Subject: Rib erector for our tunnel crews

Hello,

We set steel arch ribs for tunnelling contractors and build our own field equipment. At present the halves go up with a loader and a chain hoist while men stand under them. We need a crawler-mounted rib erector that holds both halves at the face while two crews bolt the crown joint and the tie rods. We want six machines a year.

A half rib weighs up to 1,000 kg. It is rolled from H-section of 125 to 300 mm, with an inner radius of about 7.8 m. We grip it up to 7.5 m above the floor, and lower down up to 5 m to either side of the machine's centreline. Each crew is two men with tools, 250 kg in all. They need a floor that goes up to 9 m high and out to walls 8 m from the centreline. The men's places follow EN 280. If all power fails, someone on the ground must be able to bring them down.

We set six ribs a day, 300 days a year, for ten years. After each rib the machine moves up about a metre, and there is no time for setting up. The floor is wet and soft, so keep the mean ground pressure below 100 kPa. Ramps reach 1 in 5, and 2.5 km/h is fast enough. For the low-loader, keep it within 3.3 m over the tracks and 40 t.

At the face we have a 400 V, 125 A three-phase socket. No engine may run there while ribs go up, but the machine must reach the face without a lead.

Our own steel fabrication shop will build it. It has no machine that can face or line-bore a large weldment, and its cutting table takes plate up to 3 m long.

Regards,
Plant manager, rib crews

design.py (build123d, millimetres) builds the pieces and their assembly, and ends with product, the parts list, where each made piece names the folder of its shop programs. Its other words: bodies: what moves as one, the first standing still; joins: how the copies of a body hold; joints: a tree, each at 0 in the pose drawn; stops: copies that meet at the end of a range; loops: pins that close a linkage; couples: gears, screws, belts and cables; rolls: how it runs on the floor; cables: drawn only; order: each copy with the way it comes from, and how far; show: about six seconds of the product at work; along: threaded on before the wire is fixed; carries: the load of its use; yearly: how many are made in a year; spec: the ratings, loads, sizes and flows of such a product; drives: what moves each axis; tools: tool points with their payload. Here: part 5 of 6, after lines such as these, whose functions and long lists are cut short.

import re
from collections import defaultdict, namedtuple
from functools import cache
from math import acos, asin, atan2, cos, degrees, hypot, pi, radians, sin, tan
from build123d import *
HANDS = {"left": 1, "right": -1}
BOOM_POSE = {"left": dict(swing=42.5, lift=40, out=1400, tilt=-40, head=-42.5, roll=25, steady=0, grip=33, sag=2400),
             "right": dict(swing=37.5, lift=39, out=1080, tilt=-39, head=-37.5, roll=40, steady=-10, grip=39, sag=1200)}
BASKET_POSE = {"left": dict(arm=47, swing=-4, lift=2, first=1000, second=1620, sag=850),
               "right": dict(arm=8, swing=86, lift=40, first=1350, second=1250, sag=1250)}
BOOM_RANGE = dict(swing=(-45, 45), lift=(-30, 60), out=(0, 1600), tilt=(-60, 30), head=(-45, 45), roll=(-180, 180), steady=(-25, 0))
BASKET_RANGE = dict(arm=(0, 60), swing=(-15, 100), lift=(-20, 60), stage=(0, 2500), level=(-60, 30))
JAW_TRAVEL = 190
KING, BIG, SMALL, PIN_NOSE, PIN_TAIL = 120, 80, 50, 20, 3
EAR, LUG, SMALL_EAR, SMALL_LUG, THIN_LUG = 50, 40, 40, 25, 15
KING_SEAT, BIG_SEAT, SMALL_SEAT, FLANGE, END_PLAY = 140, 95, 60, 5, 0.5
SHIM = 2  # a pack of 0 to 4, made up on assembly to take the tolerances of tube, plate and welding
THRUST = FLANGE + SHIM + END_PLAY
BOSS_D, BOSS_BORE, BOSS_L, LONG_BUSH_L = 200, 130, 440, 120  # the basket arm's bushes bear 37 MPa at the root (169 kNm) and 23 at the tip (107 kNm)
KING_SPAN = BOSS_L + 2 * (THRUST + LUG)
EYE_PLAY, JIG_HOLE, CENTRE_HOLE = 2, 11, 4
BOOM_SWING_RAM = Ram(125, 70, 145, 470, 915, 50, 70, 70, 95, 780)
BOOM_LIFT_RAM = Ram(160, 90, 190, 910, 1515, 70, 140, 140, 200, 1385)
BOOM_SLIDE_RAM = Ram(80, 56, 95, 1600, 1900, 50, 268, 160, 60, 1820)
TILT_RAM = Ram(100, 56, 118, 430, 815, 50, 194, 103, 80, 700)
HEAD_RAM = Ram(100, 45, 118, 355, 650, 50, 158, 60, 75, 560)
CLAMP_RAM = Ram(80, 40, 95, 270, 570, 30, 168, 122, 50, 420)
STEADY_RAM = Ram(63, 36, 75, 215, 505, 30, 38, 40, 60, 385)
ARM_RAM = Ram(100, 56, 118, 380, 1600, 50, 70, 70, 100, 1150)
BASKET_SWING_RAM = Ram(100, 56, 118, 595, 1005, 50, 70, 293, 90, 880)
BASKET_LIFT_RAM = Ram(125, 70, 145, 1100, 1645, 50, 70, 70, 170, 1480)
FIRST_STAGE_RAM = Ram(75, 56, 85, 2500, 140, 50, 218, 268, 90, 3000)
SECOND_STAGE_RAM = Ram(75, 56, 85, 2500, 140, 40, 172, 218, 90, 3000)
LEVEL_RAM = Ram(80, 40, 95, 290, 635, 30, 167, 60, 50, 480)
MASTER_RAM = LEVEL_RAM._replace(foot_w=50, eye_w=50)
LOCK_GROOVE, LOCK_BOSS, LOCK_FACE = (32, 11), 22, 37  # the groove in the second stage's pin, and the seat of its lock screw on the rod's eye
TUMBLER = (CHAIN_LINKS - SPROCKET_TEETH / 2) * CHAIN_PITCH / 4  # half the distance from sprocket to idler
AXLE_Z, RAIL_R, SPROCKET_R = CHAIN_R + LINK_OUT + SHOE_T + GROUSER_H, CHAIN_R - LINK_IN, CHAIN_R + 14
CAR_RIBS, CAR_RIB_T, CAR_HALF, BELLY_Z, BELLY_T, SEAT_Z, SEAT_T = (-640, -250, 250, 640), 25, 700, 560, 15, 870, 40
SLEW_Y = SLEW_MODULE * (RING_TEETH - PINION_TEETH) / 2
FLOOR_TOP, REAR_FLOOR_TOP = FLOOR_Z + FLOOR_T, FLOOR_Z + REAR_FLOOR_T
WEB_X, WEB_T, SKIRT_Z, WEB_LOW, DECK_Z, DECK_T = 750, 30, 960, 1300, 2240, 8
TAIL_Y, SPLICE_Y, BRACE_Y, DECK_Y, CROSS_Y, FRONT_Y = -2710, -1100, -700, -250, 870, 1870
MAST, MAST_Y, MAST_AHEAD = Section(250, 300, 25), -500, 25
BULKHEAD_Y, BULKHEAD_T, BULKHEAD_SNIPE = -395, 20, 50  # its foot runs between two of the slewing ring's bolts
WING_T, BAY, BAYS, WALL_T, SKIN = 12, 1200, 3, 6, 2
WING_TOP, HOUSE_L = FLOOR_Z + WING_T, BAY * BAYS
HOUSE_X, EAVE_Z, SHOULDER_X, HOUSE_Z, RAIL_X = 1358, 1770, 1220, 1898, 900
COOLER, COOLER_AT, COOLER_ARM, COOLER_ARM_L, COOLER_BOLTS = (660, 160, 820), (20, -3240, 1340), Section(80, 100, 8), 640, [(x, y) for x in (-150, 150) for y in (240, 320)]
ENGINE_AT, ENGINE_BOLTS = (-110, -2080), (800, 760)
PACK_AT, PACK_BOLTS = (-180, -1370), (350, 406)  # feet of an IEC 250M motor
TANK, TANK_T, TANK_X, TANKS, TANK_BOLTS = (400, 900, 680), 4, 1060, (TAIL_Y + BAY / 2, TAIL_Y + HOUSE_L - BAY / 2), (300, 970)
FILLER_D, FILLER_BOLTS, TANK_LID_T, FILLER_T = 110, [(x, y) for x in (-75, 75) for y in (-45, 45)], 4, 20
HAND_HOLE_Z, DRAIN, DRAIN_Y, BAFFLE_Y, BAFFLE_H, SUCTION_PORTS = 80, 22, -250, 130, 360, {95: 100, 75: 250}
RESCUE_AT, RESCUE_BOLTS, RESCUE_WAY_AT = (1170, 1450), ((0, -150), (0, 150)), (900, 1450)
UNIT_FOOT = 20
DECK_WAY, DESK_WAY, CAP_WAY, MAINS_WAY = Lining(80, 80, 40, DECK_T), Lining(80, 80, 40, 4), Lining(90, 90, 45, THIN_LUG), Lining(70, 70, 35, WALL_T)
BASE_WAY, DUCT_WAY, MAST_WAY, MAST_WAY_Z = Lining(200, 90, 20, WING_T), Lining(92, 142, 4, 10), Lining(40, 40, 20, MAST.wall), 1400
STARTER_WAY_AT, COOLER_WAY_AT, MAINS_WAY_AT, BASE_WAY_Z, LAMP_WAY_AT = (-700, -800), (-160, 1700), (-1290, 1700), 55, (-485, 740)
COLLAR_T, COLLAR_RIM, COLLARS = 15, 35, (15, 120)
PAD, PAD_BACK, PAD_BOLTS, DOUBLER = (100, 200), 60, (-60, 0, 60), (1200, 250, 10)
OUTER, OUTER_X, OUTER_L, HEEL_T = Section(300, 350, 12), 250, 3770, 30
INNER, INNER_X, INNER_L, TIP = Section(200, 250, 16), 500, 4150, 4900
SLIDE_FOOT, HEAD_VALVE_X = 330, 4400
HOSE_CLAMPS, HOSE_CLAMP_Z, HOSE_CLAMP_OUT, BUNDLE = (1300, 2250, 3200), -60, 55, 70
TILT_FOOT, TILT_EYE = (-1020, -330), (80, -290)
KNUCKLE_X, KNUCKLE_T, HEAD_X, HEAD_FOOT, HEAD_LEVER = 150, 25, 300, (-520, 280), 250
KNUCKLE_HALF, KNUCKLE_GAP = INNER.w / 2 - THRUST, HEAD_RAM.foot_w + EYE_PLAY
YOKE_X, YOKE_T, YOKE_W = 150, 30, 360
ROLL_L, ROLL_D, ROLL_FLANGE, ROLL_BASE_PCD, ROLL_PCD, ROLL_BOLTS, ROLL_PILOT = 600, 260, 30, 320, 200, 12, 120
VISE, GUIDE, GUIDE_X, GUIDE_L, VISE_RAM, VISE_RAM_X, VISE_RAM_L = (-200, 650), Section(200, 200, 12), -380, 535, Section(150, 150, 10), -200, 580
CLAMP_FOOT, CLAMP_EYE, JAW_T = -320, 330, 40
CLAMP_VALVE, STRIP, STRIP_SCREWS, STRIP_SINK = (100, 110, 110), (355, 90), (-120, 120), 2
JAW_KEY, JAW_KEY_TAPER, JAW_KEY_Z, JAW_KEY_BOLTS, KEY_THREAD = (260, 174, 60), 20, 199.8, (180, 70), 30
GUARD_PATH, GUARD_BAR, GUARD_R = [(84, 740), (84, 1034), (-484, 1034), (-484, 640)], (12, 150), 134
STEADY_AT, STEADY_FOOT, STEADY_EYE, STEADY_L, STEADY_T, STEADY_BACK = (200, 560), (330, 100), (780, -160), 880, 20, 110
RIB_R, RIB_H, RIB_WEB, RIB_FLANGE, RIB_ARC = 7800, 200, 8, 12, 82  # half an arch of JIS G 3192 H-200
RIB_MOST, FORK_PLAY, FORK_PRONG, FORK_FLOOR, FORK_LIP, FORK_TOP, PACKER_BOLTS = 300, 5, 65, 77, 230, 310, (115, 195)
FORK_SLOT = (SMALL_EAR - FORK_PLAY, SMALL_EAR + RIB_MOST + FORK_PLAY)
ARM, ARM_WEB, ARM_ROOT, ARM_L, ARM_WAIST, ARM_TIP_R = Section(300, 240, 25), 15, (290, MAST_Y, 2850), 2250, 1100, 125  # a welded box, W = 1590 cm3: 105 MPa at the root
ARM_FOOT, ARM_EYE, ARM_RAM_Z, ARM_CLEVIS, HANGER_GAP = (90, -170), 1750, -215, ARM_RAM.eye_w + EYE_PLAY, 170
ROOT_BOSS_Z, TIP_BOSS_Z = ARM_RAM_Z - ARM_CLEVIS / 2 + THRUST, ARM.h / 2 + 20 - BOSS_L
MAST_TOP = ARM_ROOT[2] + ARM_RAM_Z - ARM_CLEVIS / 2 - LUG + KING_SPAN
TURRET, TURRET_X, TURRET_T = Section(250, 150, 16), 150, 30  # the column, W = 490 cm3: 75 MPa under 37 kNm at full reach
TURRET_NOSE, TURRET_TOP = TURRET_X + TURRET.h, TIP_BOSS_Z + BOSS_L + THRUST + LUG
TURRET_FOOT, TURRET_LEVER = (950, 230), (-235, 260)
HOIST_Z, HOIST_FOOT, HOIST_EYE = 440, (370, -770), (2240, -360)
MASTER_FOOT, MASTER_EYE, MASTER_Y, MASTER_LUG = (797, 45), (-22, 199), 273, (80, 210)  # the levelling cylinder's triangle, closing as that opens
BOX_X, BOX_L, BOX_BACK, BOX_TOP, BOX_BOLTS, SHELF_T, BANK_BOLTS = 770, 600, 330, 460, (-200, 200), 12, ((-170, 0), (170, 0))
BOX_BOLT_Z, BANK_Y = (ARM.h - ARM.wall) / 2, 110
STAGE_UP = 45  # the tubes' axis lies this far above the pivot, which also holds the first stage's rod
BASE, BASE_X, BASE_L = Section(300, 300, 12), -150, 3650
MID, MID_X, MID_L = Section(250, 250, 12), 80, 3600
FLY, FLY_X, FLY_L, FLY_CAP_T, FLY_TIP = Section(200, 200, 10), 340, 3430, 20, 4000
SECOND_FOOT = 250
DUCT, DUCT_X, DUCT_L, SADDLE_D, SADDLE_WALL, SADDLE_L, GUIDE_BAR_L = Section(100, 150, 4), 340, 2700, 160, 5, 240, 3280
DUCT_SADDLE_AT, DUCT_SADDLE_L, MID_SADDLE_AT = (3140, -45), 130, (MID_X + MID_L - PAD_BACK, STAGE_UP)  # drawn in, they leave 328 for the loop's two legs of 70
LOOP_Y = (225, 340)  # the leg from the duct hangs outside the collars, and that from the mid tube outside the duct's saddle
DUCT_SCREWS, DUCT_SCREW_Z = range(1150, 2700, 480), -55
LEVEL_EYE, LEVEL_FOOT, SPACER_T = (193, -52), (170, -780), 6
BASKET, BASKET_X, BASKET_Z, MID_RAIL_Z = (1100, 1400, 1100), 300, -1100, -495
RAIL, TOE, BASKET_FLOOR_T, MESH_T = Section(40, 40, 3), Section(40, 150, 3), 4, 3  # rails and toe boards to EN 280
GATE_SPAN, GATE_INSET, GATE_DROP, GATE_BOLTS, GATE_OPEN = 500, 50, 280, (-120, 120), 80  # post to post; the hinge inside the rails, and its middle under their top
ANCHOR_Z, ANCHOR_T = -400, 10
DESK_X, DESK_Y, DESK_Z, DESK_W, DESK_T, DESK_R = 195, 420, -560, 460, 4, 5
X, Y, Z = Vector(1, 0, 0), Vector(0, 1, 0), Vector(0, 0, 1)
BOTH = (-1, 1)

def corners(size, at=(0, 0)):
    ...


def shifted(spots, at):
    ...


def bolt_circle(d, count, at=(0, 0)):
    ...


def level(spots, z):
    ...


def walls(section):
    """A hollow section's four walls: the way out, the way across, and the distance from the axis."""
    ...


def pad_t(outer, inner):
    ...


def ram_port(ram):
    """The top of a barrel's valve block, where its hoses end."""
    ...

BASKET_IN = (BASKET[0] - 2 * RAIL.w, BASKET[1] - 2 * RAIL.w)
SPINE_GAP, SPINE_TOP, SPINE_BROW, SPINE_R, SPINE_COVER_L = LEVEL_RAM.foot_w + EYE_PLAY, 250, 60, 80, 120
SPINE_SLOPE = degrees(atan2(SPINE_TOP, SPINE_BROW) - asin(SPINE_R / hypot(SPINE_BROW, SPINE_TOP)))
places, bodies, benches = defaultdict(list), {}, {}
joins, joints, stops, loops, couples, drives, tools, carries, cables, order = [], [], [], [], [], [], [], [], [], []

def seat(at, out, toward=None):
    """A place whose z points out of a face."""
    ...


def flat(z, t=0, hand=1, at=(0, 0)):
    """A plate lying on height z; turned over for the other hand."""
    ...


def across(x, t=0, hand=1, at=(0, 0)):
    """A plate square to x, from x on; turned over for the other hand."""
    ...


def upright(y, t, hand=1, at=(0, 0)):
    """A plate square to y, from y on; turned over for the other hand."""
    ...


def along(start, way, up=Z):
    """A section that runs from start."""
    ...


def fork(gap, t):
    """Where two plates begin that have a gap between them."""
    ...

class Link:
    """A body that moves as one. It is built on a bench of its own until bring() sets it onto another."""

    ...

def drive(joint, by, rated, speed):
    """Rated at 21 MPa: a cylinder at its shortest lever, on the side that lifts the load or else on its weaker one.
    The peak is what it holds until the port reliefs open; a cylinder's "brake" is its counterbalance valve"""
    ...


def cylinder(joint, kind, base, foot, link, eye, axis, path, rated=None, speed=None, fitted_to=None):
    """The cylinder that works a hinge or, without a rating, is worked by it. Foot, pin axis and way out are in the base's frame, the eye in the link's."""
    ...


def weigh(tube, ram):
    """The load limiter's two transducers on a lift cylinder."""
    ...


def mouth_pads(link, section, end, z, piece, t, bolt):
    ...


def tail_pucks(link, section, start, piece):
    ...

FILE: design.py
def build_head(house, name, inner, rams):
    """Knuckle, yoke, roll unit and catcher."""
    hand, pose, limits = HANDS[name], BOOM_POSE[name], BOOM_RANGE
    knuckle = Link(f"{name} knuckle", inner.frame * Pos(TIP, 0, 0) * Rot(0, -pose["tilt"], 0))
    plate = knuckle.put("Knuckle plate", across(KNUCKLE_X))
    cheeks = [knuckle.put("Knuckle cheek", upright(y, SMALL_EAR), X * -300, weld=[plate]) for y in fork(2 * (KNUCKLE_HALF - SMALL_EAR), SMALL_EAR)]
    ears = [knuckle.put("Knuckle ear", flat(z, SMALL_EAR, hand), X * 1000, weld=[plate]) for z in fork(KNUCKLE_GAP, SMALL_EAR)]
    for side, cheek, ear in zip(BOTH, cheeks, ears):
        knuckle.bush("Small", cheek, (0, side * KNUCKLE_HALF, 0), Y * side)
        knuckle.bush("Small", ear, (HEAD_X, 0, side * (KNUCKLE_GAP / 2 + SMALL_EAR)), Z * side)
    knuckle.bring(house, X * 800)
    inner.pivot(SMALL, INNER.w + 2 * SMALL_LUG, (TIP, 0, 0), Y * -hand, -X)
    knuckle.joint(f"{name} head tilt", "hinge", inner, -Y, limits["tilt"], pose["tilt"])
    foot, eye = (TIP + TILT_FOOT[0], 0, TILT_FOOT[1]), (TILT_EYE[0], 0, TILT_EYE[1])
    rams["tilt"] = cylinder(f"{name} head tilt", "Tilt", inner, foot, knuckle, eye, -Y, [Vector(-300, 0, -300)], 30000, 8)
    inner.eye_pin(TILT_RAM.pin, INNER.w + 2 * SMALL_LUG, foot, Y * hand, inner.own("Head cheek")[hand > 0])
    knuckle.eye_pin(TILT_RAM.pin, 2 * KNUCKLE_HALF, eye, Y * -hand, cheeks[hand < 0])

    yoke = Link(f"{name} yoke", knuckle.frame * Pos(HEAD_X, 0, 0) * Rot(0, 0, hand * pose["head"]))
    plate = yoke.put("Yoke plate", across(YOKE_X))
    straddle, clevis = KNUCKLE_GAP + 2 * (SMALL_EAR + THRUST), HEAD_RAM.eye_w + EYE_PLAY
    levers = [yoke.put("Yoke lever", flat(z, THIN_LUG, hand), X * -300, weld=[plate]) for z in fork(clevis, THIN_LUG)]
    for z in fork(straddle, SMALL_LUG):
        yoke.put("Yoke lug", flat(z), X * -300, weld=[plate])
    yoke.bring(house, X * 500)
    yoke.pivot(SMALL, straddle + 2 * SMALL_LUG, (0, 0, 0), Z, X)
    yoke.joint(f"{name} head swing", "hinge", knuckle, Z * hand, limits["head"], pose["head"])
    foot, eye = (HEAD_FOOT[0], hand * HEAD_FOOT[1], 0), (0, hand * HEAD_LEVER, 0)
    rams["head"] = cylinder(f"{name} head swing", "Head", knuckle, foot, yoke, eye, Z * -hand, [Y * hand * 400], 19400, 8)
    knuckle.eye_pin(HEAD_RAM.pin, KNUCKLE_GAP + 2 * SMALL_EAR, foot, Z, ears[1])
    yoke.eye_pin(HEAD_RAM.pin, clevis + 2 * THIN_LUG, eye, Z, levers[1])

    base = YOKE_X + YOKE_T
    catcher = Link(f"{name} catcher", yoke.frame * Pos(base + ROLL_L, 0, 0) * Rot(-hand * pose["roll"], 0, 0))
    drive(f"{name} catcher roll", yoke.unit([yoke.place("Roll housing", across(base)), catcher.place("Roll shaft", across(-ROLL_L))], X * 200), 14000, 15)
    yoke.bolts("M16x55", X, [(base + ROLL_FLANGE, y, z) for y, z in bolt_circle(ROLL_BASE_PCD, ROLL_BOLTS)], X * ROLL_L)
    mirrored = lambda spot: (hand * spot[0], spot[1])
    vise = mirrored(VISE)
    plate = catcher.put("Catcher plate", across(0, SMALL_EAR, hand))
    ear = catcher.put("Steady ear", across(0, SMALL_EAR, hand, mirrored(STEADY_AT)), X * 100, weld=[plate])
    guide = catcher.put("Clamp guide", Pos(GUIDE_X, *vise), X * -400, weld=[plate])
    cap = catcher.put("Guide cap", across(GUIDE_X - THIN_LUG, at=vise), X * -100, weld=[guide])
    catcher.put("Cap frame", across(GUIDE_X - 2 * THIN_LUG, at=vise), X * -100, weld=[cap])
    catcher.put("Clamp guard", across(-GUARD_BAR[1] / 2, 0, hand), X * -500, weld=[plate])
    lugs = [catcher.put("Steady lug", across(x, THIN_LUG, hand), X * side * 500, weld=[plate]) for side, x in zip(BOTH, (-THIN_LUG, SMALL_EAR))]
    catcher.bush("Small", ear, (SMALL_EAR, *mirrored(STEADY_AT)), X)
    catcher.line(CAP_WAY, cap, (GUIDE_X - THIN_LUG, *vise), -X, Y)
    catcher.bring(house, X * 500)
    catcher.bolts("M20x70", X, [(SMALL_EAR, y, z) for y, z in bolt_circle(ROLL_PCD, ROLL_BOLTS)])
    catcher.joint(f"{name} catcher roll", "hinge", yoke, X * -hand, limits["roll"], pose["roll"])

    jaw = Link(f"{name} jaw", catcher.frame * Pos(0, *vise))
    slide = jaw.put("Clamp slide", Pos(VISE_RAM_X, 0, 0))
    jaw.put("Clamp jaw", across(SMALL_EAR + RIB_H), X * 200, weld=[slide])
    jaw.put("Jaw key", across(SMALL_EAR + RIB_H, 0, -1, (0, JAW_KEY_Z)), Z * 300)
    jaw.bolts("M16x60", X, [(SMALL_EAR + RIB_H + JAW_T, y, z) for y, z in corners(JAW_KEY_BOLTS, (0, JAW_KEY_Z))])
    for out, _, far in walls(VISE_RAM):
        middle = X * (VISE_RAM_X + STRIP[0] / 2) + out * far
        jaw.put("Slide strip", seat(middle, out, X), out * 60)
        jaw.unit([jaw.place("Strip screw", seat(middle + X * x + out * (pad_t(GUIDE, VISE_RAM) - STRIP_SINK), out)) for x in STRIP_SCREWS], out * 40)
    ram = jaw.unit([catcher.place("Clamp barrel", Pos(CLAMP_FOOT, *vise)), jaw.place("Clamp rod", Pos(CLAMP_EYE, 0, 0))], X * -700)
    jaw.tube_pin(CLAMP_RAM.pin, VISE_RAM.w, (CLAMP_EYE, 0, 0), Y * hand)
    jaw.bring(house, X * 700)
    catcher.tube_pin(CLAMP_RAM.pin, GUIDE.w, (CLAMP_FOOT, *vise), Y * hand)
    jaw.joint(f"{name} clamp", "slide", catcher, X, (0, JAW_TRAVEL))  # this rib stops it at 0; empty, it shuts 80 further, for ribs down to H-125
    drive(f"{name} clamp", ram, 79000, 50)

    steady = Link(f"{name} steady", catcher.frame * Pos(0, *mirrored(STEADY_AT)) * Rot(hand * pose["steady"], 0, 0))
    prongs = steady.put("Steady fork", upright(fork(2 * STEADY_L, JAW_T)[hand > 0], JAW_T))
    middle, gap = (SMALL_EAR + FLANGE + SHIM) / 2, SMALL_EAR + THRUST + END_PLAY
    arms = [steady.put("Steady arm", across(middle + x, STEADY_T, hand), Z * -600, weld=[prongs]) for x in fork(gap, STEADY_T)]
    steady.put("Fork packer", upright(fork(2 * STEADY_L, JAW_T)[hand > 0], JAW_T), Z * 300)
    steady.bolts("M16x90", X, [(FORK_SLOT[1] + FORK_PRONG, hand * (STEADY_L + JAW_T / 2), z) for z in PACKER_BOLTS])
    steady.bring(house, Y * hand * 500)
    steady.pivot(SMALL, gap + 2 * STEADY_T, (middle, 0, 0), -X, Y * hand)
    steady.joint(f"{name} steady", "hinge", catcher, X * hand, limits["steady"], pose["steady"])
    foot, eye = (SMALL_EAR / 2, *mirrored(STEADY_FOOT)), mirrored(STEADY_EYE)
    rams["steady"] = cylinder(f"{name} steady", "Steady", catcher, foot, steady, (SMALL_EAR / 2, *eye), X * hand, [Vector(0, hand * 100, -400)], 20000, 10)
    catcher.eye_pin(STEADY_RAM.pin, SMALL_EAR + 2 * THIN_LUG, foot, X, lugs[1])
    steady.eye_pin(STEADY_RAM.pin, gap + 2 * STEADY_T, (middle, *eye), X, arms[1])
    tools.append({"on": plate, "at": catcher.point((SMALL_EAR + RIB_H / 2, vise[0], vise[1] + (GUIDE.h + RIB_H) / 2)), "payload_kg": 1000})
    return knuckle, yoke, catcher


def load_rib(name, catcher):
    hand = HANDS[name]
    centre = (hand * VISE[0], VISE[1] + GUIDE.h / 2 + 0.3 - RIB_R)
    catcher.put("Arch rib", across(SMALL_EAR, RIB_H, hand, centre) * Rot(0, 0, 90 + BOOM_POSE[name]["grip"] - RIB_ARC), Z * 300, X * 1000)
    catcher.steps[-1]["aside"] = {copy: catcher.way(X * JAW_TRAVEL / 2) for copy in bodies[f"{name} jaw"]}


def build_arm(house, name):
    """The swing-out arm and the turret at its end."""
    hand, pose, limits = HANDS[name], BASKET_POSE[name], BASKET_RANGE
    arm = Link(f"{name} arm", Pos(-hand * ARM_ROOT[0], *ARM_ROOT[1:]) * Rot(0, 0, 90 + hand * (90 - pose["arm"])))
    low = arm.put("Arm flange", flat(-ARM.h / 2))
    ends = ((0, ROOT_BOSS_Z, -X), (ARM_L, TIP_BOSS_Z, X))
    bosses = [arm.put("King boss", seat((x, 0, z), Z, out), Z * 500, weld=[low]) for x, z, out in ends]
    webs = [arm.put("Arm web", upright(y, ARM_WEB, at=(ARM_L / 2, 0)), Y * side * 100, weld=[low, *bosses]) for side, y in zip(BOTH, fork(BOSS_D, ARM_WEB))]
    top = arm.put("Arm flange", flat(ARM.h / 2 - ARM.wall), Z * 200, weld=webs + bosses)
    sides = [arm.put("Hanger side", upright(y, STEADY_T, at=(ARM_EYE, 0)), Z * -300, weld=[low]) for y in fork(HANGER_GAP, STEADY_T)]
    hangers = [arm.put("Hanger lug", flat(ARM_RAM_Z + z, at=(ARM_EYE, 0)), Z * -200, weld=sides) for z in fork(ARM_CLEVIS, SMALL_LUG)[::-1]]
    lugs = [arm.put("Arm lug", flat(z, SMALL_LUG, hand), Y * hand * 300, weld=[webs[hand > 0]]) for z in fork(ARM_CLEVIS, SMALL_LUG)]
    arm.put("Valve shelf", flat(ARM.h / 2, SHELF_T, hand, (BOX_X, 0)), Z * 100, weld=[top])
    for (x, z, out), boss in zip(ends, bosses):
        arm.put("Grease nipple", seat(Vector(x, 0, z + BOSS_L / 2) + out * BOSS_D / 2, out), out * 80)
        arm.bush("Long", boss, (x, 0, z), -Z)
        arm.bush("Long", boss, (x, 0, z + BOSS_L), Z)
    arm.put("Valve bank", Pos(BOX_X, hand * BANK_Y, ARM.h / 2 + SHELF_T), Z * 200)
    arm.bolts("M10x20", Z, level(shifted(BANK_BOLTS, (BOX_X, hand * BANK_Y)), ARM.h / 2 + SHELF_T + 10))
    arm.joint(f"{name} arm swing", "hinge", house, Z * -hand, limits["arm"], pose["arm"])
    foot, eye = (-hand * ARM_FOOT[0], ARM_FOOT[1], ARM_ROOT[2] + ARM_RAM_Z), (ARM_EYE, 0, ARM_RAM_Z)
    ahead = (arm.point(eye) - Vector(foot)).normalized()
    rams = {"arm": cylinder(f"{name} arm swing", "Arm", house, foot, arm, eye, Z * -hand, [ahead * 300], 33000, 3)}  # set by its spool's stroke stops: 0.63 m/s at full reach
    house.eye_pin(ARM_RAM.pin, LUG + ARM_CLEVIS + SMALL_LUG, Vector(foot) - Z * (LUG - SMALL_LUG) / 2, Z, "Mast lug-1")
    arm.bring(house, Vector(ahead.dot(arm.way(X)), ahead.dot(arm.way(Y))) * 500)
    house.pivot(KING, KING_SPAN, (-hand * ARM_ROOT[0], MAST_Y, MAST_TOP - KING_SPAN / 2), Z, Y)
    arm.eye_pin(ARM_RAM.pin, ARM_CLEVIS + 2 * SMALL_LUG, eye, -Z, hangers[1], Z * -100, clip=[X * 200, Z * -300])

    turret = Link(f"{name} turret", arm.frame * Pos(ARM_L, 0, 0) * Rot(0, 0, -hand * pose["swing"]))
    front = turret.put("Turret front", along((TURRET_X + TURRET.h / 2, 0, TURRET_TOP - LUG), -Z, X))
    turret.put("Turret lever", flat(-TURRET_TOP, LUG, hand), X * -400, weld=[front])
    sole = turret.put("Turret sole", flat(TURRET_TOP - KING_SPAN), Z * -100, weld=[front])
    plate = turret.put("Turret plate", flat(TURRET_TOP - LUG, LUG, hand), Z * 100, weld=[front])
    for y in fork(BASE.w + 2 * (SMALL_EAR + THRUST), TURRET_T):
        turret.put("Turret cheek", upright(y, TURRET_T, at=(0, HOIST_Z)), Z * 400, weld=[plate])
    for y in fork(MASTER_RAM.eye_w + EYE_PLAY, THIN_LUG)[::-hand]:
        turret.put("Master horn", upright(y - hand * MASTER_Y, THIN_LUG, at=(0, HOIST_Z)), Y * -hand * 100, weld=[plate])
    for y in fork(BASKET_LIFT_RAM.foot_w + EYE_PLAY, SMALL_LUG):
        turret.put("Turret lug", upright(y, SMALL_LUG, at=(0, HOIST_Z)), X * 300, weld=[front, sole])
    turret.bring(house, (X * 700).rotate(Axis.Z, hand * pose["swing"]))
    turret.pivot(KING, KING_SPAN, (0, 0, TURRET_TOP - KING_SPAN / 2), Z, -X)
    turret.joint(f"{name} basket swing", "hinge", arm, Z * -hand, limits["swing"], pose["swing"])
    foot, eye = (TURRET_FOOT[0], hand * TURRET_FOOT[1], 0), (TURRET_LEVER[0], hand * TURRET_LEVER[1])
    rams["swing"] = cylinder(f"{name} basket swing", "Basket swing", arm, foot, turret, (*eye, 0), Z * -hand, [Y * hand * 400], 20000, 3)
    arm.eye_pin(BASKET_SWING_RAM.pin, ARM_CLEVIS + 2 * SMALL_LUG, foot, Z, lugs[1])
    turret.pivot(BASKET_SWING_RAM.pin, 2 * TURRET_TOP, (*eye, 0), Z, X)

    cover = Link(f"{name} valve cover", arm.frame * seat((BOX_X, 0, 0), Z, Y * hand), arm.body)
    skin = cover.put("Valve cover", Pos())
    for end, y in zip(BOTH, fork(BOX_L - 2 * SKIN, SKIN)):
        cover.put("Valve cover end", upright(y, SKIN), Y * end * 100, weld=[skin])
    cover.bring(house, Z * 600)
    cover.bolts("M8x12", -X, [(-ARM.w / 2 - SKIN, y, BOX_BOLT_Z) for y in BOX_BOLTS])
    return arm, turret, rams

def build_basket_boom(house, name, turret, rams):
    """Three nested tubes with a cylinder for each stage."""
    hand, pose, limits = HANDS[name], BASKET_POSE[name], BASKET_RANGE
    base = Link(f"{name} base boom", turret.frame * Pos(0, 0, HOIST_Z) * Rot(0, -pose["lift"], 0))
    mid = Link(f"{name} mid boom", base.frame * Pos(pose["first"], 0, 0))
    fly = Link(f"{name} fly boom", mid.frame * Pos(pose["second"], 0, 0))
    tube = fly.put("Fly tube", Pos(FLY_X, 0, STAGE_UP))
    cap = fly.put("Fly cap", across(FLY_X + FLY_L, at=(0, STAGE_UP)), X * 100, weld=[tube])
    gap = LEVEL_RAM.eye_w + EYE_PLAY
    noses = [fly.put("Fly nose", upright(y, SMALL_EAR, at=(FLY_TIP, STAGE_UP)), X * 500, weld=[cap]) for y in fork(gap, SMALL_EAR)]
    for side, nose in zip(BOTH, noses):
        fly.bush("Small", nose, (FLY_TIP, side * (gap / 2 + SMALL_EAR), STAGE_UP), Y * side)
    foot = Vector(SECOND_FOOT, 0, 2 * STAGE_UP)
    second = fly.unit([mid.place("Second stage rod", Pos(foot)), fly.place("Second stage barrel", Pos(foot))], X * -3200)
    fly.trunnions(FLY, foot + X * SECOND_STAGE_RAM.closed)
    tail_pucks(fly, FLY, (FLY_X, 0, STAGE_UP), "Thin puck")

    tube = mid.put("Mid tube", Pos(MID_X, 0, STAGE_UP))
    collars = [mid.put("Mid collar", across(MID_X + MID_L - x, at=(0, STAGE_UP)), X * 200, weld=[tube]) for x in COLLARS[::-1]]
    horn = mid.put("Hose saddle", along((MID_SADDLE_AT[0], hand * (MID.w / 2 + COLLAR_RIM), STAGE_UP), Y * hand), Y * hand * 100, weld=collars)
    mid.put("Hose clamp", flat(STAGE_UP + SADDLE_D / 2, at=(MID_SADDLE_AT[0], hand * LOOP_Y[1])), Z * 200, weld=[horn])
    mid.put("Hose guide", along((MID_X + MID_L - 20, hand * (BASE.w / 2 + 70), STAGE_UP + (SADDLE_D + RAIL.h) / 2), -X), Z * 200, weld=[horn])
    fly.bring(mid, X * 3600)
    mid.put("Eye pin 40x250", seat(foot, Y), Y * -hand * (MID.w + 20))
    mid.bolts("M10x20", -X, [foot - X * LOCK_FACE], X * -200)
    mouth_pads(mid, MID, MID_X + MID_L, STAGE_UP, "Thin pad", pad_t(MID, FLY), "M8x20")
    first = mid.unit([base.place("First stage rod", Pos()), mid.place("First stage barrel", Pos())], X * -3200)
    mid.trunnions(MID, X * FIRST_STAGE_RAM.closed)
    tail_pucks(mid, MID, (MID_X, 0, STAGE_UP), "Thin puck")

    tube = base.put("Base tube", Pos(BASE_X, 0, STAGE_UP))
    cap = base.put("Base cap", across(BASE_X - WING_T, at=(0, STAGE_UP)), X * -100, weld=[tube])
    ears = [base.put("Base ear", upright(y, SMALL_EAR), Y * side * 100, weld=[tube]) for side, y in zip(BOTH, fork(BASE.w, SMALL_EAR))]
    clevis = BASKET_LIFT_RAM.eye_w + EYE_PLAY
    doubler = base.put("Doubler", flat(STAGE_UP - BASE.h / 2 - DOUBLER[2], at=(HOIST_EYE[0] + 430, 0)), Z * -100, weld=[tube])
    lugs = [base.put("Hoist lug", upright(y, SMALL_LUG, at=HOIST_EYE), Z * -400, weld=[doubler]) for y in fork(clevis, SMALL_LUG)]
    inboard, master_gap = Y * -hand, MASTER_RAM.foot_w + EYE_PLAY
    shelves = [base.put("Master shelf", flat(MASTER_FOOT[1] + z, THIN_LUG, -hand, (MASTER_FOOT[0], 0)), inboard * 100, weld=[tube]) for z in fork(MASTER_LUG[1], THIN_LUG)]
    for y in fork(master_gap, THIN_LUG)[::-hand]:
        base.put("Master lug", upright(y - hand * MASTER_Y, THIN_LUG, at=MASTER_FOOT), inboard * 200, weld=shelves)
    for x in COLLARS[::-1]:
        base.put("Base collar", across(BASE_X + BASE_L - x, at=(0, STAGE_UP)), X * 200, weld=[tube])
    entry = Vector(DUCT_X, hand * (BASE.w + DUCT.w) / 2, STAGE_UP + DUCT.h / 2 - 20)
    duct = base.put("Hose duct", Pos(entry), Y * hand * 300, weld=[tube])
    base.put("Guide rest", flat(STAGE_UP + SADDLE_D / 2 - WALL_T - 1, at=(DUCT_X + DUCT_L - 35, entry.Y)), X * 100, weld=[duct])
    for mouth, out in ((entry, -X), (entry + X * DUCT_L, X)):
        base.line(DUCT_WAY, duct, mouth, out, Y)
    base.put("Duct saddle", along((DUCT_SADDLE_AT[0], hand * BASE.w / 2, DUCT_SADDLE_AT[1]), Y * hand), Y * hand * 200, weld=[tube])
    base.bolts("M8x12", Y * hand, [entry + Vector(x, hand * DUCT.w / 2, DUCT_SCREW_Z) for x in DUCT_SCREWS])
    base.line(BASE_WAY, cap, (BASE_X - WING_T, 0, STAGE_UP + BASE_WAY_Z), -X, Y)
    for side, ear in zip(BOTH, ears):
        base.bush("Small", ear, (0, side * (BASE.w / 2 + SMALL_EAR), 0), Y * side)
    mid.bring(base, X * 3700)
    mouth_pads(base, BASE, BASE_X + BASE_L, STAGE_UP, "Thin pad", pad_t(BASE, MID), "M8x20")
    base.bring(house, (Z * 600).rotate(Axis.Y, pose["lift"]))
    turret.pivot(SMALL, BASE.w + 2 * (SMALL_EAR + THRUST + TURRET_T), (0, 0, HOIST_Z), Y * hand, -Z)
    base.joint(f"{name} basket lift", "hinge", turret, -Y, limits["lift"], pose["lift"])
    for link, on, stage, ram in ((mid, base, "first", first), (fly, mid, "second", second)):
        link.joint(f"{name} basket {stage} stage", "slide", on, X, limits["stage"], pose[stage], at=(1000, 0, STAGE_UP))
        drive(f"{name} basket {stage} stage", ram, 39000, 100)  # its valve section limits the push to 9 MPa, 40 kN; the hollow rod buckles at 139
    foot, eye = (HOIST_FOOT[0], 0, HOIST_Z + HOIST_FOOT[1]), (HOIST_EYE[0], 0, HOIST_EYE[1])
    rams["lift"] = cylinder(f"{name} basket lift", "Basket lift", turret, foot, base, eye, Y, [Vector(100, 0, -500)], 155000, 2)
    turret.eye_pin(BASKET_LIFT_RAM.pin, clevis + 2 * SMALL_LUG, foot, Y * hand, turret.own("Turret lug")[hand > 0])
    base.eye_pin(BASKET_LIFT_RAM.pin, clevis + 2 * SMALL_LUG, eye, Y * hand, lugs[hand > 0])
    weigh(rams["lift"], BASKET_LIFT_RAM)
    foot, eye = (MASTER_FOOT[0], -hand * MASTER_Y, MASTER_FOOT[1]), (MASTER_EYE[0], -hand * MASTER_Y, HOIST_Z + MASTER_EYE[1])
    rams["master"] = cylinder(f"{name} master", "Master", base, foot, turret, eye, -Y, [X * -90, Z * 400])
    base.eye_pin(MASTER_RAM.pin, master_gap + 2 * THIN_LUG, foot, inboard, base.own("Master lug")[1])
    turret.eye_pin(MASTER_RAM.pin, master_gap + 2 * THIN_LUG, eye, inboard, turret.own("Master horn")[1])
    return base, mid, fly


def build_basket(house, name, fly, rams):
    hand, lift = HANDS[name], BASKET_POSE[name]["lift"]
    basket = Link(f"{name} basket", fly.frame * Pos(FLY_TIP, 0, STAGE_UP) * Rot(0, lift, 0))
    web = basket.put("Spine web", across(BASKET_X - WALL_T, at=(0, BASKET_Z)))
    spines = [basket.put("Basket spine", upright(y, THIN_LUG), Y * side * 100, weld=[web]) for side, y in zip(BOTH, fork(SPINE_GAP, THIN_LUG))]
    basket.put("Spine cover", Pos(SPINE_BROW, 0, SPINE_TOP) * Rot(0, -SPINE_SLOPE, 0) * Pos(-WALL_T, 0, 0), Z * 100, weld=spines)
    basket.put("Spine cap", flat(SPINE_TOP, at=(175, 0)), Z * 100, weld=spines)
    middle, heights = BASKET_X + BASKET[0] / 2, (BASKET_Z + TOE.h / 2, MID_RAIL_Z, BASKET_Z + BASKET[2] - RAIL.h / 2)
    xs, ys = [middle + end * (BASKET[0] - RAIL.w) / 2 for end in BOTH], [side * (BASKET[1] - RAIL.w) / 2 for side in BOTH]
    floor = basket.put("Basket floor", flat(BASKET_Z - BASKET_FLOOR_T, at=(middle, 0)), X * 1200, weld=spines)
    toes = [basket.put("Long toe board", along((x, -BASKET_IN[1] / 2, heights[0]), Y), Y * 1500, weld=[floor] + spines * (x < middle)) for x in xs]
    posts = {(x, y): basket.put("Basket post", along((x, y, BASKET_Z), Z, Y), Y * y, weld=[toe]) for x, toe in zip(xs, toes) for y in ys}
    rails = {(x, z): basket.put("Long rail", along((x, -BASKET_IN[1] / 2, z), Y), X * 300, weld=[posts[x, y] for y in ys] + spines * (x < middle)) for x in xs for z in heights[1:]}
    for z, ends in ((BASKET_Z + TOE.h, [toes[1], rails[xs[1], MID_RAIL_Z]]), (MID_RAIL_Z + RAIL.h / 2, [rails[xs[1], z] for z in heights[1:]])):
        basket.put("Basket stile", along((xs[1], 0, z), Z, Y), X * 100, weld=ends)
    shut, entry, gate_x = *ys[::hand], xs[1] - GATE_SPAN
    sills = {y: basket.put("Short toe board", along((BASKET_X + RAIL.w, y, heights[0]), X), Y * y, weld=[posts[x, y] for x in xs]) for y in ys}
    jamb = basket.put("Gate post", along((gate_x, entry, BASKET_Z + BASKET[2]), -Z, X), Y * entry, weld=[sills[entry]])
    for z in heights[1:]:
        basket.put("Short rail", along((BASKET_X + RAIL.w, shut, z), X), Y * shut, weld=[posts[x, shut] for x in xs])
        basket.put("Gate rail", along((BASKET_X + RAIL.w, entry, z), X), Y * entry, weld=[posts[xs[0], entry], jamb])
    for spine, y in zip(spines, fork(SPINE_GAP + THIN_LUG - ANCHOR_T, ANCHOR_T)):
        basket.put("Harness anchor", upright(y, ANCHOR_T, at=(BASKET_X, ANCHOR_Z)), X * 100, Z * 800, weld=[spine])
    basket.put("Basket screen", upright(fork(BASKET[1], MESH_T)[hand < 0], MESH_T, at=(middle, BASKET_Z + BASKET[2] / 2)), Y * -hand * 100, weld=[posts[x, ys[hand < 0]] for x in xs])
    ends = [basket.put("Desk end", upright(hand * DESK_Y + y, DESK_T), X * -500, weld=[rails[xs[0], z] for z in heights[1:]]) for y in fork(DESK_W, DESK_T)]
    desk = basket.put("Desk", Pos(0, hand * DESK_Y, 0), X * -500, weld=ends)
    basket.line(DESK_WAY, desk, (DESK_X, hand * DESK_Y, DESK_Z), -Z)
    basket.gate(f"{name} basket gate", flat(BASKET_Z + BASKET[2] - GATE_DROP, 0, -hand, (gate_x, entry - hand * GATE_INSET)), posts[xs[1], entry])
    basket.put("Basket control", seat((DESK_X, hand * DESK_Y, DESK_Z + DESK_T), Z, Y), Z * 1000)
    basket.bolts("M10x16", -Z, [(DESK_X, hand * DESK_Y + y, DESK_Z) for y, _ in BANK_BOLTS])
    basket.joint(f"{name} basket level", "hinge", fly, -Y, BASKET_RANGE["level"], -lift)
    foot, eye = (LEVEL_FOOT[0], 0, LEVEL_FOOT[1]), (FLY_TIP + LEVEL_EYE[0], 0, STAGE_UP + LEVEL_EYE[1])
    rams["level"] = cylinder(f"{name} basket level", "Level", basket, foot, fly, eye, Y, [X * 400], 10600, 4, fitted_to=fly)
    fly.eye_pin(LEVEL_RAM.pin, LEVEL_RAM.eye_w + EYE_PLAY + 2 * SMALL_EAR, eye, Y * -hand, fly.own("Fly nose")[hand < 0])
    basket.bring(house, X * 400)
    for y in fork(SPINE_GAP - 2 * SPACER_T, SPACER_T):
        basket.put("Spine spacer", upright(y, SPACER_T), Vector(-300, 0, 300))
    basket.pivot(SMALL, SPINE_GAP + 2 * THIN_LUG, (0, 0, 0), Y * -hand, X)
    basket.eye_pin(LEVEL_RAM.pin, SPINE_GAP + 2 * THIN_LUG, foot, Y * -hand, spines[hand < 0])
    # The oil that the boom drives out of the master cylinder levels the basket within 0.3 degrees, with or without power; its valve only trims it.
    couples.append({"follows": f"{name} basket level", "drive": f"{name} basket lift", "ratio": -1, "cable": True})
    tools.append({"on": floor, "at": basket.point((middle, 0, BASKET_Z)), "payload_kg": 250})
    carries.append({"on": [floor], "newtons": 2500})
    return basket


# ---- Hoses and cables. A route is a link, then points in its frame, then the next link; a fourth number lets a point hang so far plumb.
# A bundle or a many-core cable is one line; fittings, ties, and the pilot lines that run beside the pressure hoses are left undrawn

HOSE, SLEEVE, WRAP, WIRE, CONDUIT = "black rubber", "#dcd6c8 plastic", "#e3c36a plastic", "#55565a plastic", "#7f8290 plastic"


def hose(d, finish, *route, shift=Vector()):
    spots = []
    for item in route:
        if isinstance(item, Link):
            link = item
        else:
            x, y, z, drop = (*item, 0)[:4]
            spots.append((link.body, link.point((x, y, z)) - Z * drop + shift))
    legs = [(b - a).normalized() for (_, a), (_, b) in zip(spots, spots[1:])]
    ways = [(a + b).normalized() for a, b in zip(legs[:1] + legs, legs + legs[-1:])]
    cables.append({"d": d, "finish": finish, "through": [[body, spot, way] for (body, spot), way in zip(spots, ways)]})


def twin(d, finish, apart, *route):
    """Feed and return, side by side."""
    for side in BOTH:
        hose(d, finish, *route, shift=apart * side * (d / 2 + 2))


def to_port(tube, ram):
    return tube, ram_port(ram) + Z * 70, ram_port(ram)


def pipe_boom(name, house, post, outer, inner, knuckle, yoke, catcher, rams):
    h, valve_top, bank = HANDS[name], FLOOR_TOP + UNIT_FOOT + 150, (HEAD_VALVE_X, INNER.h / 2 + 75)
    sag = BOOM_POSE[name]["sag"]
    clamped = [(x, -h * (OUTER.w / 2 + HOSE_CLAMP_OUT), HOSE_CLAMP_Z) for x in (HOSE_CLAMPS[0] - 200, *HOSE_CLAMPS, HOSE_CLAMPS[-1] + 200)]
    twin(18, HOSE, Y, house, (-h * 250, 1350, valve_top), (-h * 190, 1300, 1720), *to_port(rams["swing"], BOOM_SWING_RAM))
    twin(28, HOSE, X, house, (-h * 36, 1460, valve_top), (-h * 36, 1600, 1330), (-h * 36, FRONT_Y + 20, 1300), (-h * 250, 2400, 1320),
         post, (680, -h * 200, -800), *to_port(rams["lift"], BOOM_LIFT_RAM))
    twin(22, HOSE, outer.way(Y), house, (-h * 85, 1440, valve_top), (-h * 85, 1580, 1380), (-h * 85, FRONT_Y + 20, 1400), (-h * 110, 2130, 1540), (-h * 150, 2180, 1900), (-h * 220, 2190, 2380),
         post, (120, -h * 200, 330), outer, (60, 0, 190), (OUTER_X - HEEL_T / 2, 0, 115), (SLIDE_FOOT + 80, 0, 102), ram_port(BOOM_SLIDE_RAM) + X * SLIDE_FOOT)
    hose(BUNDLE, SLEEVE, house, (-h * 160, 1400, valve_top), (-h * 160, 1600, 1380), (-h * 155, FRONT_Y + 20, 1350), (-h * 300, 2400, 1650),  # pressure, return, switched 24 V and CAN to the head
         outer, (600, -h * 330, -150), *clamped, (3700, -h * 120, -330, 0.3 * sag), (3900, 0, -330, 0.75 * sag),
         inner, (TIP - 1780, 0, -330, sag), (TIP - 1430, h * 60, -330, 0.85 * sag), (TIP - 1250, h * 190, -200, 0.35 * sag), (TIP - 1080, h * 200, 60), (bank[0] - 330, h * 50, bank[1] + 20), (bank[0] - 140, 0, bank[1]))
    twin(18, HOSE, inner.way(X), inner, (bank[0] - 90, -h * 50, bank[1]), (bank[0] - 110, -h * 200, 120), (bank[0] - 220, -h * 210, -380), *to_port(rams["tilt"], TILT_RAM))
    twin(16, SLEEVE, inner.way(X), inner, (bank[0] - 60, h * 50, bank[1]), (bank[0] - 20, h * 330, bank[1] - 60), knuckle, (-430, h * 560, -120), *to_port(rams["head"], HEAD_RAM))
    roll_port = Vector(YOKE_X + YOKE_T + 195, 0, -ROLL_D / 2 - 45)
    twin(16, SLEEVE, yoke.way(X), inner, (bank[0] + 20, -h * 50, bank[1]), (bank[0] + 120, -h * 260, 100), knuckle, (150, -h * 330, -380), yoke, (250, 0, -520), roll_port - Z * 120, roll_port)
    for n, ending in enumerate(((catcher, (-520, h * 100, 350), (-560, h * VISE[0], VISE[1] - 40), (GUIDE_X - 40, h * VISE[0], VISE[1]), (CLAMP_FOOT - CLAMP_VALVE[0] / 2, h * VISE[0], VISE[1])),
                                (catcher, (-80, h * 620, -200), *to_port(rams["steady"], STEADY_RAM)))):
        twin(20, SLEEVE, yoke.way(Y), inner, (bank[0] + 50 + 55 * n, h * 50, bank[1]), (bank[0] + 150, h * (270 + 50 * n), 20), knuckle, (80, h * (230 + 60 * n), -520 - 80 * n),
             yoke, (150, h * (420 + 120 * n), -480 - 70 * n), *ending)


def pipe_basket(name, house, arm, turret, base, mid, fly, basket, rams):
    h, valve_top, bank_z = HANDS[name], FLOOR_TOP + UNIT_FOOT + 150, ARM.h / 2 + SHELF_T
    inlet, outlet = BOX_X - 140, BOX_X + 140
    spare = 6 * (BASKET_RANGE["swing"][1] - BASKET_POSE[name]["swing"])  # what the rest of the swing takes up hangs in a loop
    hose(45, SLEEVE, house, (-h * 170, 1335, valve_top), (-h * 200, 1180, 1400), (-h * 280, CROSS_Y, 1400), (-h * 320, 0, 1500), (-h * 340, BULKHEAD_Y, 1700), (-h * 275, MAST_Y - 60, 1980),  # pressure and return to the arm
         (-h * 260, MAST_Y - 60, DECK_Z), (-h * 430, MAST_Y - 250, 2520), arm, (130, h * 300, -30), (300, h * 160, bank_z + 70), (inlet, h * BANK_Y, bank_z + 100))
    mast_y, (wall_x, wall_z), wall_y = MAST_Y + MAST_AHEAD, RESCUE_WAY_AT, TAIL_Y + HOUSE_L
    hose(BUNDLE, CONDUIT, house, (-h * 45, mast_y, MAST_TOP - 200), (-h * 50, mast_y, MAST_TOP), (-h * 190, mast_y, 3270),  # stop loop, switched 24 V and CAN; on in the bundle to the basket
         arm, (130, h * 40, 440), (BOX_X - BOX_L / 2 - 60, h * (BANK_Y - 65), bank_z + 150), (inlet - 90, h * (BANK_Y - 50), bank_z + 110), (inlet, h * (BANK_Y - 40), bank_z + 100))
    lowering = ram_port(BASKET_LIFT_RAM) + X * 45
    shuttles = (((1320, h * 215, bank_z + 110), (1700, h * 290, bank_z + 130), turret, (-330, h * 500, 240), (0, h * 560, -120), (410, h * 370, -310), (490, h * 140, -20), rams["lift"], lowering + Z * 70, lowering),
                ((1320, h * 200, bank_z + 190), (1700, h * 110, bank_z + 260), turret, (-480, h * 120, HOIST_Z + spare / 3), base, (BASE_X - 130, h * 50, 100), (BASE_X, h * 50, 95), (-32, h * 50, 32)))
    for n, ending in enumerate(shuttles):  # from the rescue pump, past the valve bank: one hose lowers the boom, the other draws it in
        u, z = 15 * n, wall_z + h * 8
        hose(12, SLEEVE, house, (RESCUE_AT[0] - 90, wall_y + 70 + u, z), (wall_x + 50 - u, wall_y + 70 + u, z), (wall_x - 4 - u, wall_y, z), (850 - u, wall_y - 150, z), (825 - u, 480, z),
             (640, 300 + u, z + 190), (300 - h * 200, -100 + u, 1800 + u), (-h * 310 + 60, -250, 1800 + u), (-h * 340, BULKHEAD_Y, 1800 + u), (-h * 222, MAST_Y - 20 + u, 2000), (-h * 222, MAST_Y - 100 + u, DECK_Z),
             (-h * (130 + u), MAST_Y - 200, 2470 + u), (-h * 320, MAST_Y - 260 - u, 2300 + u), arm, (200, h * (290 + u), -330), (230, h * (350 + u), 0), (400, h * 225, bank_z + 110 + u),
             (inlet, h * 200, bank_z + 110 + u), (outlet + 130, h * 200, bank_z + 110 + u), *ending)
    twin(16, SLEEVE, arm.way(Y), arm, (inlet, h * BANK_Y, bank_z + 40), (420, h * 170, bank_z + 30), (400, h * 250, -100), (390, h * 170, -260), (330, h * 20, -165), *to_port(rams["arm"], ARM_RAM))
    twin(16, SLEEVE, Z, arm, (outlet, h * (BANK_Y + 35), bank_z + 50), (outlet + 200, h * 190, bank_z + 60), (outlet + 250, h * 420, bank_z + 10), *to_port(rams["swing"], BASKET_SWING_RAM))
    twin(20, SLEEVE, arm.way(Y), arm, (outlet, h * (BANK_Y - 20), bank_z + 45), (1300, h * 80, bank_z + 20), (1750, h * 150, bank_z + 110),
         turret, (-330, h * 430, 260), (0, h * 500, -60), (380, h * 340, -260), (450, h * 130, -20), *to_port(rams["lift"], BASKET_LIFT_RAM))
    for n, port in enumerate(((-45, 0, 0), (-32, 0, 32))):  # the hollow rod of the first stage feeds both stages
        twin(16, SLEEVE, base.way(Y), arm, (outlet, h * (BANK_Y - 30), bank_z + 75 + 25 * n), (1300, h * (20 - 45 * n), bank_z + 40), (1700, h * (30 - 45 * n), bank_z + 130),
             turret, (-480, h * (60 - 60 * n), HOIST_Z - 30 + spare / 3), base, (BASE_X - 130, 0, 80 + 25 * n), (BASE_X, 0, 75 + 25 * n), port)
    for y in (-70, 70):
        hose(16, HOSE, mid, (FIRST_STAGE_RAM.closed + 32, y, 0), (SECOND_FOOT - 20, y, 10), (SECOND_FOOT, y, 2 * STAGE_UP - 36))
    duct, (near, far), lift = (h * (BASE.w + DUCT.w + 10) / 2, STAGE_UP + 26), [h * y for y in LOOP_Y], BASKET_POSE[name]["lift"]
    over = lambda at, y, angle, off=BUNDLE / 2 + 1: Vector(at[0], y, at[1]) + (Z * (SADDLE_D / 2 + off)).rotate(Axis.Y, angle)
    twin(16, SLEEVE, base.way(X + Y * -h).normalized(), rams["master"], ram_port(MASTER_RAM), ram_port(MASTER_RAM) + Z * 70,  # they join the bundle before the duct, and go on in it to the levelling cylinder
         base, (520, -h * 130, 290), (260, h * 90, 270), (DUCT_X - 140, duct[0], 210), (DUCT_X - 90, duct[0], 150), (DUCT_X - 30, duct[0], duct[1] + 40))
    hose(BUNDLE, SLEEVE, arm, (outlet, h * (BANK_Y + 10), bank_z + 105), (1300, h * 130, bank_z + 100), (1700, h * 220, bank_z + 190), turret, (-450, h * 500, 330),
         (-150, h * 620, 300, spare), (40, h * 500, 400), base, (DUCT_X - 200, duct[0] + h * 70, duct[1] + 30), (DUCT_X - 70, duct[0] + h * 8, duct[1] + 25), (DUCT_X + 40, duct[0], duct[1] + 5),
         *[(DUCT_X + x, *duct) for x in (160, 400, DUCT_L - 300, DUCT_L - 60)], over(DUCT_SADDLE_AT, duct[0], 0))
    loop = (DUCT_SADDLE_AT[0] + MID_SADDLE_AT[0] - BASKET_POSE[name]["first"]) / 2
    hose(BUNDLE, WRAP, base, over(DUCT_SADDLE_AT, duct[0], 0), over(DUCT_SADDLE_AT, duct[0], 15), over(DUCT_SADDLE_AT, (duct[0] + near) / 2, 45 + lift / 2, 45),
         over(DUCT_SADDLE_AT, near, 85 + lift, 55), (*over(DUCT_SADDLE_AT, near, 90 + lift, 90), 200),
         mid, (loop - 220, near, 0, 900), (loop, (near + far) / 2, 0, 1150), (loop + 220, far, 0, 900), *[over(MID_SADDLE_AT, far, angle, HOSE_CLAMP_OUT + abs(angle) / 2) for angle in (lift / 2 - 60, -20, 0, 20, 60)],
         (MID_SADDLE_AT[0] + 280, far, STAGE_UP, 140), fly, (FLY_TIP - 950, far, 0, BASKET_POSE[name]["sag"]), basket, (-330, far, -560),
         (-60, h * DESK_Y, -1220), (DESK_X, h * DESK_Y, -780), (DESK_X, h * DESK_Y, DESK_Z))
    twin(16, SLEEVE, basket.way(Y), basket, (DESK_X, h * (DESK_Y - 70), DESK_Z), (DESK_X - 30, h * 250, -900), (20, h * 160, -1000), (-90, h * 30, -800), *to_port(rams["level"], LEVEL_RAM))


def pipe_carrier(car, house):
    head_z, valve_top = WING_TOP + WING_T + TANK[2] + TANK_LID_T + FILLER_T + 55, FLOOR_TOP + UNIT_FOOT + 150
    oil, fuel, back = TANKS[0], TANKS[1], COOLER_AT[1]
    for (d, y), ending in zip(SUCTION_PORTS.items(), ([(820, -1570, 1375), (725, -1760, 1460), (720, -1955, 1470)], [(810, -1380, 1355), (660, PACK_AT[1], 1380)])):  # suction, flooded: 1 m/s
        port = Vector(TANK_X, oil + TANK[1] / 2 + FILLER_T + y, WING_TOP + WING_T + HAND_HOLE_Z)
        hose(d, HOSE, house, *(port + (Z - X).normalized() * far for far in (90, 200)), *ending)
    wall_y = TAIL_Y + HOUSE_L
    hose(16, HOSE, house, (TANK_X, oil + TANK[1] / 2 + FILLER_T + 310, 1124), (1020, -1100, 1124), (830, -750, 1150), (820, -450, 1160), (820, 300, 1200), (830, wall_y - 170, 1390), (885, wall_y - 60, 1438),  # and to the rescue pump
         (RESCUE_WAY_AT[0] + 14, wall_y, RESCUE_WAY_AT[1]), (RESCUE_WAY_AT[0] + 70, wall_y + 45, RESCUE_WAY_AT[1]), (RESCUE_AT[0] - 90, wall_y + 45, RESCUE_WAY_AT[1]))
    for x, start in ((620, [(640, ENGINE_AT[1], 1595), (640, -1980, 1710), (660, -1600, 1620), (705, -1200, 1480)]), (540, [(540, -1260, 1340)])):  # pressure
        hose(35, HOSE, house, *start, (x, -900, 1300), (x - 80, BULKHEAD_Y, 1250), (x - 130, CROSS_Y, 1250), (x - 140, 1250, 1180), (280, x + 820, 1160))
    hose(42, HOSE, house, (-280, 1400, 1160), (-420, 1250, 1180), (-430, CROSS_Y, 1220), (-490, BULKHEAD_Y, 1220), (-670, -950, 1160), (-690, -1300, 1150), (-690, -2000, 1150), (-690, -2300, 1160), (-600, -2560, 1400),  # return, through the cooler
         (-230, -2570, 1690), (-220, TAIL_Y, 1700), (-250, -3000, 1600), (-270, back, 1420))
    hose(42, SLEEVE, house, (-270, back, 2100), (-300, -3000, 1950), (-130, -2850, 1720), (-100, TAIL_Y, 1700), (-60, -2600, 1705), (100, -2550, 1730), (720, -2520, 1785),
         (TANK_X - 20, -2400, head_z), (TANK_X, oil - 55, head_z))
    twin(16, HOSE, Z, house, (-280, 1340, 1190), (-360, 1200, 1290), (-380, CROSS_Y, 1310), (-490, BULKHEAD_Y, 1300), (-670, -950, 1240), (-690, -1300, 1230), (-690, -2000, 1230), (-690, -2300, 1240), (-570, -2510, 1460),  # the cooler's fan
         (-170, -2540, 1700), (-160, TAIL_Y, 1700), (-160, -2950, 1710), (COOLER_AT[0] - 75, back + 180, COOLER_AT[2] + COOLER[2] / 2))
    twin(12, HOSE, (X - Y).normalized(), house, (TANK_X - 45, fuel - 30, head_z), (890, 230, head_z - 10), (815, 200, 1700), (740, 150, 1600), (620, -100, 1540),  # fuel
         (330, -800, 1620), (280, -1500, 1780), (280, -1930, 1800))
    twin(25, HOSE, X, house, (0, 1340, valve_top), (0, 1180, 1420), (0, CROSS_Y, 1430), (0, 720, 1580), (0, SLEW_Y + 85, FLOOR_TOP + 555))  # slew
    for side in BOTH:  # travel, with the motors' case drains
        twin(32, HOSE, Z, house, (side * 90, 1310, 1200), (side * 110, 1180, 1220), (side * 200, CROSS_Y, 1220), (side * 260, SLEW_Y, 1180), (side * 170, 100, FLOOR_TOP + 55), (side * 40, 20, FLOOR_TOP + 48))
        twin(32, HOSE, Z, car, (side * 40, -57, 700), (side * 60, CAR_RIBS[1], 700), (side * 65, CAR_RIBS[0] - 40, 700), (side * 600, -1200, 560), (side * 845, 110 - TUMBLER, AXLE_Z))
        hose(14, HOSE, car, (side * 65, -25, 700), (side * 110, CAR_RIBS[1], 700), (side * 115, CAR_RIBS[0] - 40, 700), (side * 640, -1180, 620), (side * 845, 110 - TUMBLER, AXLE_Z + 60))
    for x, start in ((0, [(0, -45, FLOOR_TOP + 50), (240, -200, 1250), (400, BULKHEAD_Y, 1305)]), (25, [(0, SLEW_Y - 85, FLOOR_TOP + 555), (220, 0, 1580), (390, BULKHEAD_Y, 1570)])):  # case drains, to the tank
        hose(18, HOSE, house, *start, (480 + x, -800, 1560), (780 + x, -1300, 1720), (1120 + x, -1600, 1790), (1170 + x, -1950, head_z), (TANK_X + 55, oil - x, head_z))
    hose(25, HOSE, house, (770, ENGINE_AT[1], 1595), (780, ENGINE_AT[1], 1710), (880, oil + 10, head_z - 5), (TANK_X - 55, oil, head_z))  # and those of both pumps, each from the top of its case
    hose(25, HOSE, house, (560, -1440, 1455), (575, -1455, 1610), (740, -1620, 1720), (900, -1850, head_z - 15), (TANK_X - 30, oil + 46, head_z))
    hose(75, HOSE, house, (-200, -1820, 1720), (-260, -1790, 1590), (-480, -1730, 1550), (-800, -1730, 1560), (-995, -1730, 1560))  # charge air, from the turbocharger to its cooler
    hose(75, HOSE, house, (-995, -2420, 1720), (-800, -2420, 1730), (-560, -2410, 1790), (-420, -2330, 1810), (-400, -2230, 1810))  # and on to the inlet manifold
    for z in (1335, 1780):  # coolant
        hose(50, HOSE, house, (-995, -1780, z), (-760, -1780, z), (-570, -1930, z))
    hose(110, "#4a4038 paint", house, (-530, -1780, 1890), (-720, -1640, 1770), (-640, -1430, 1720), (-620, -1380, HOUSE_Z), (-880, -1380, 2110), (-1350, -1380, 2030))  # the exhaust, a lagged steel hose
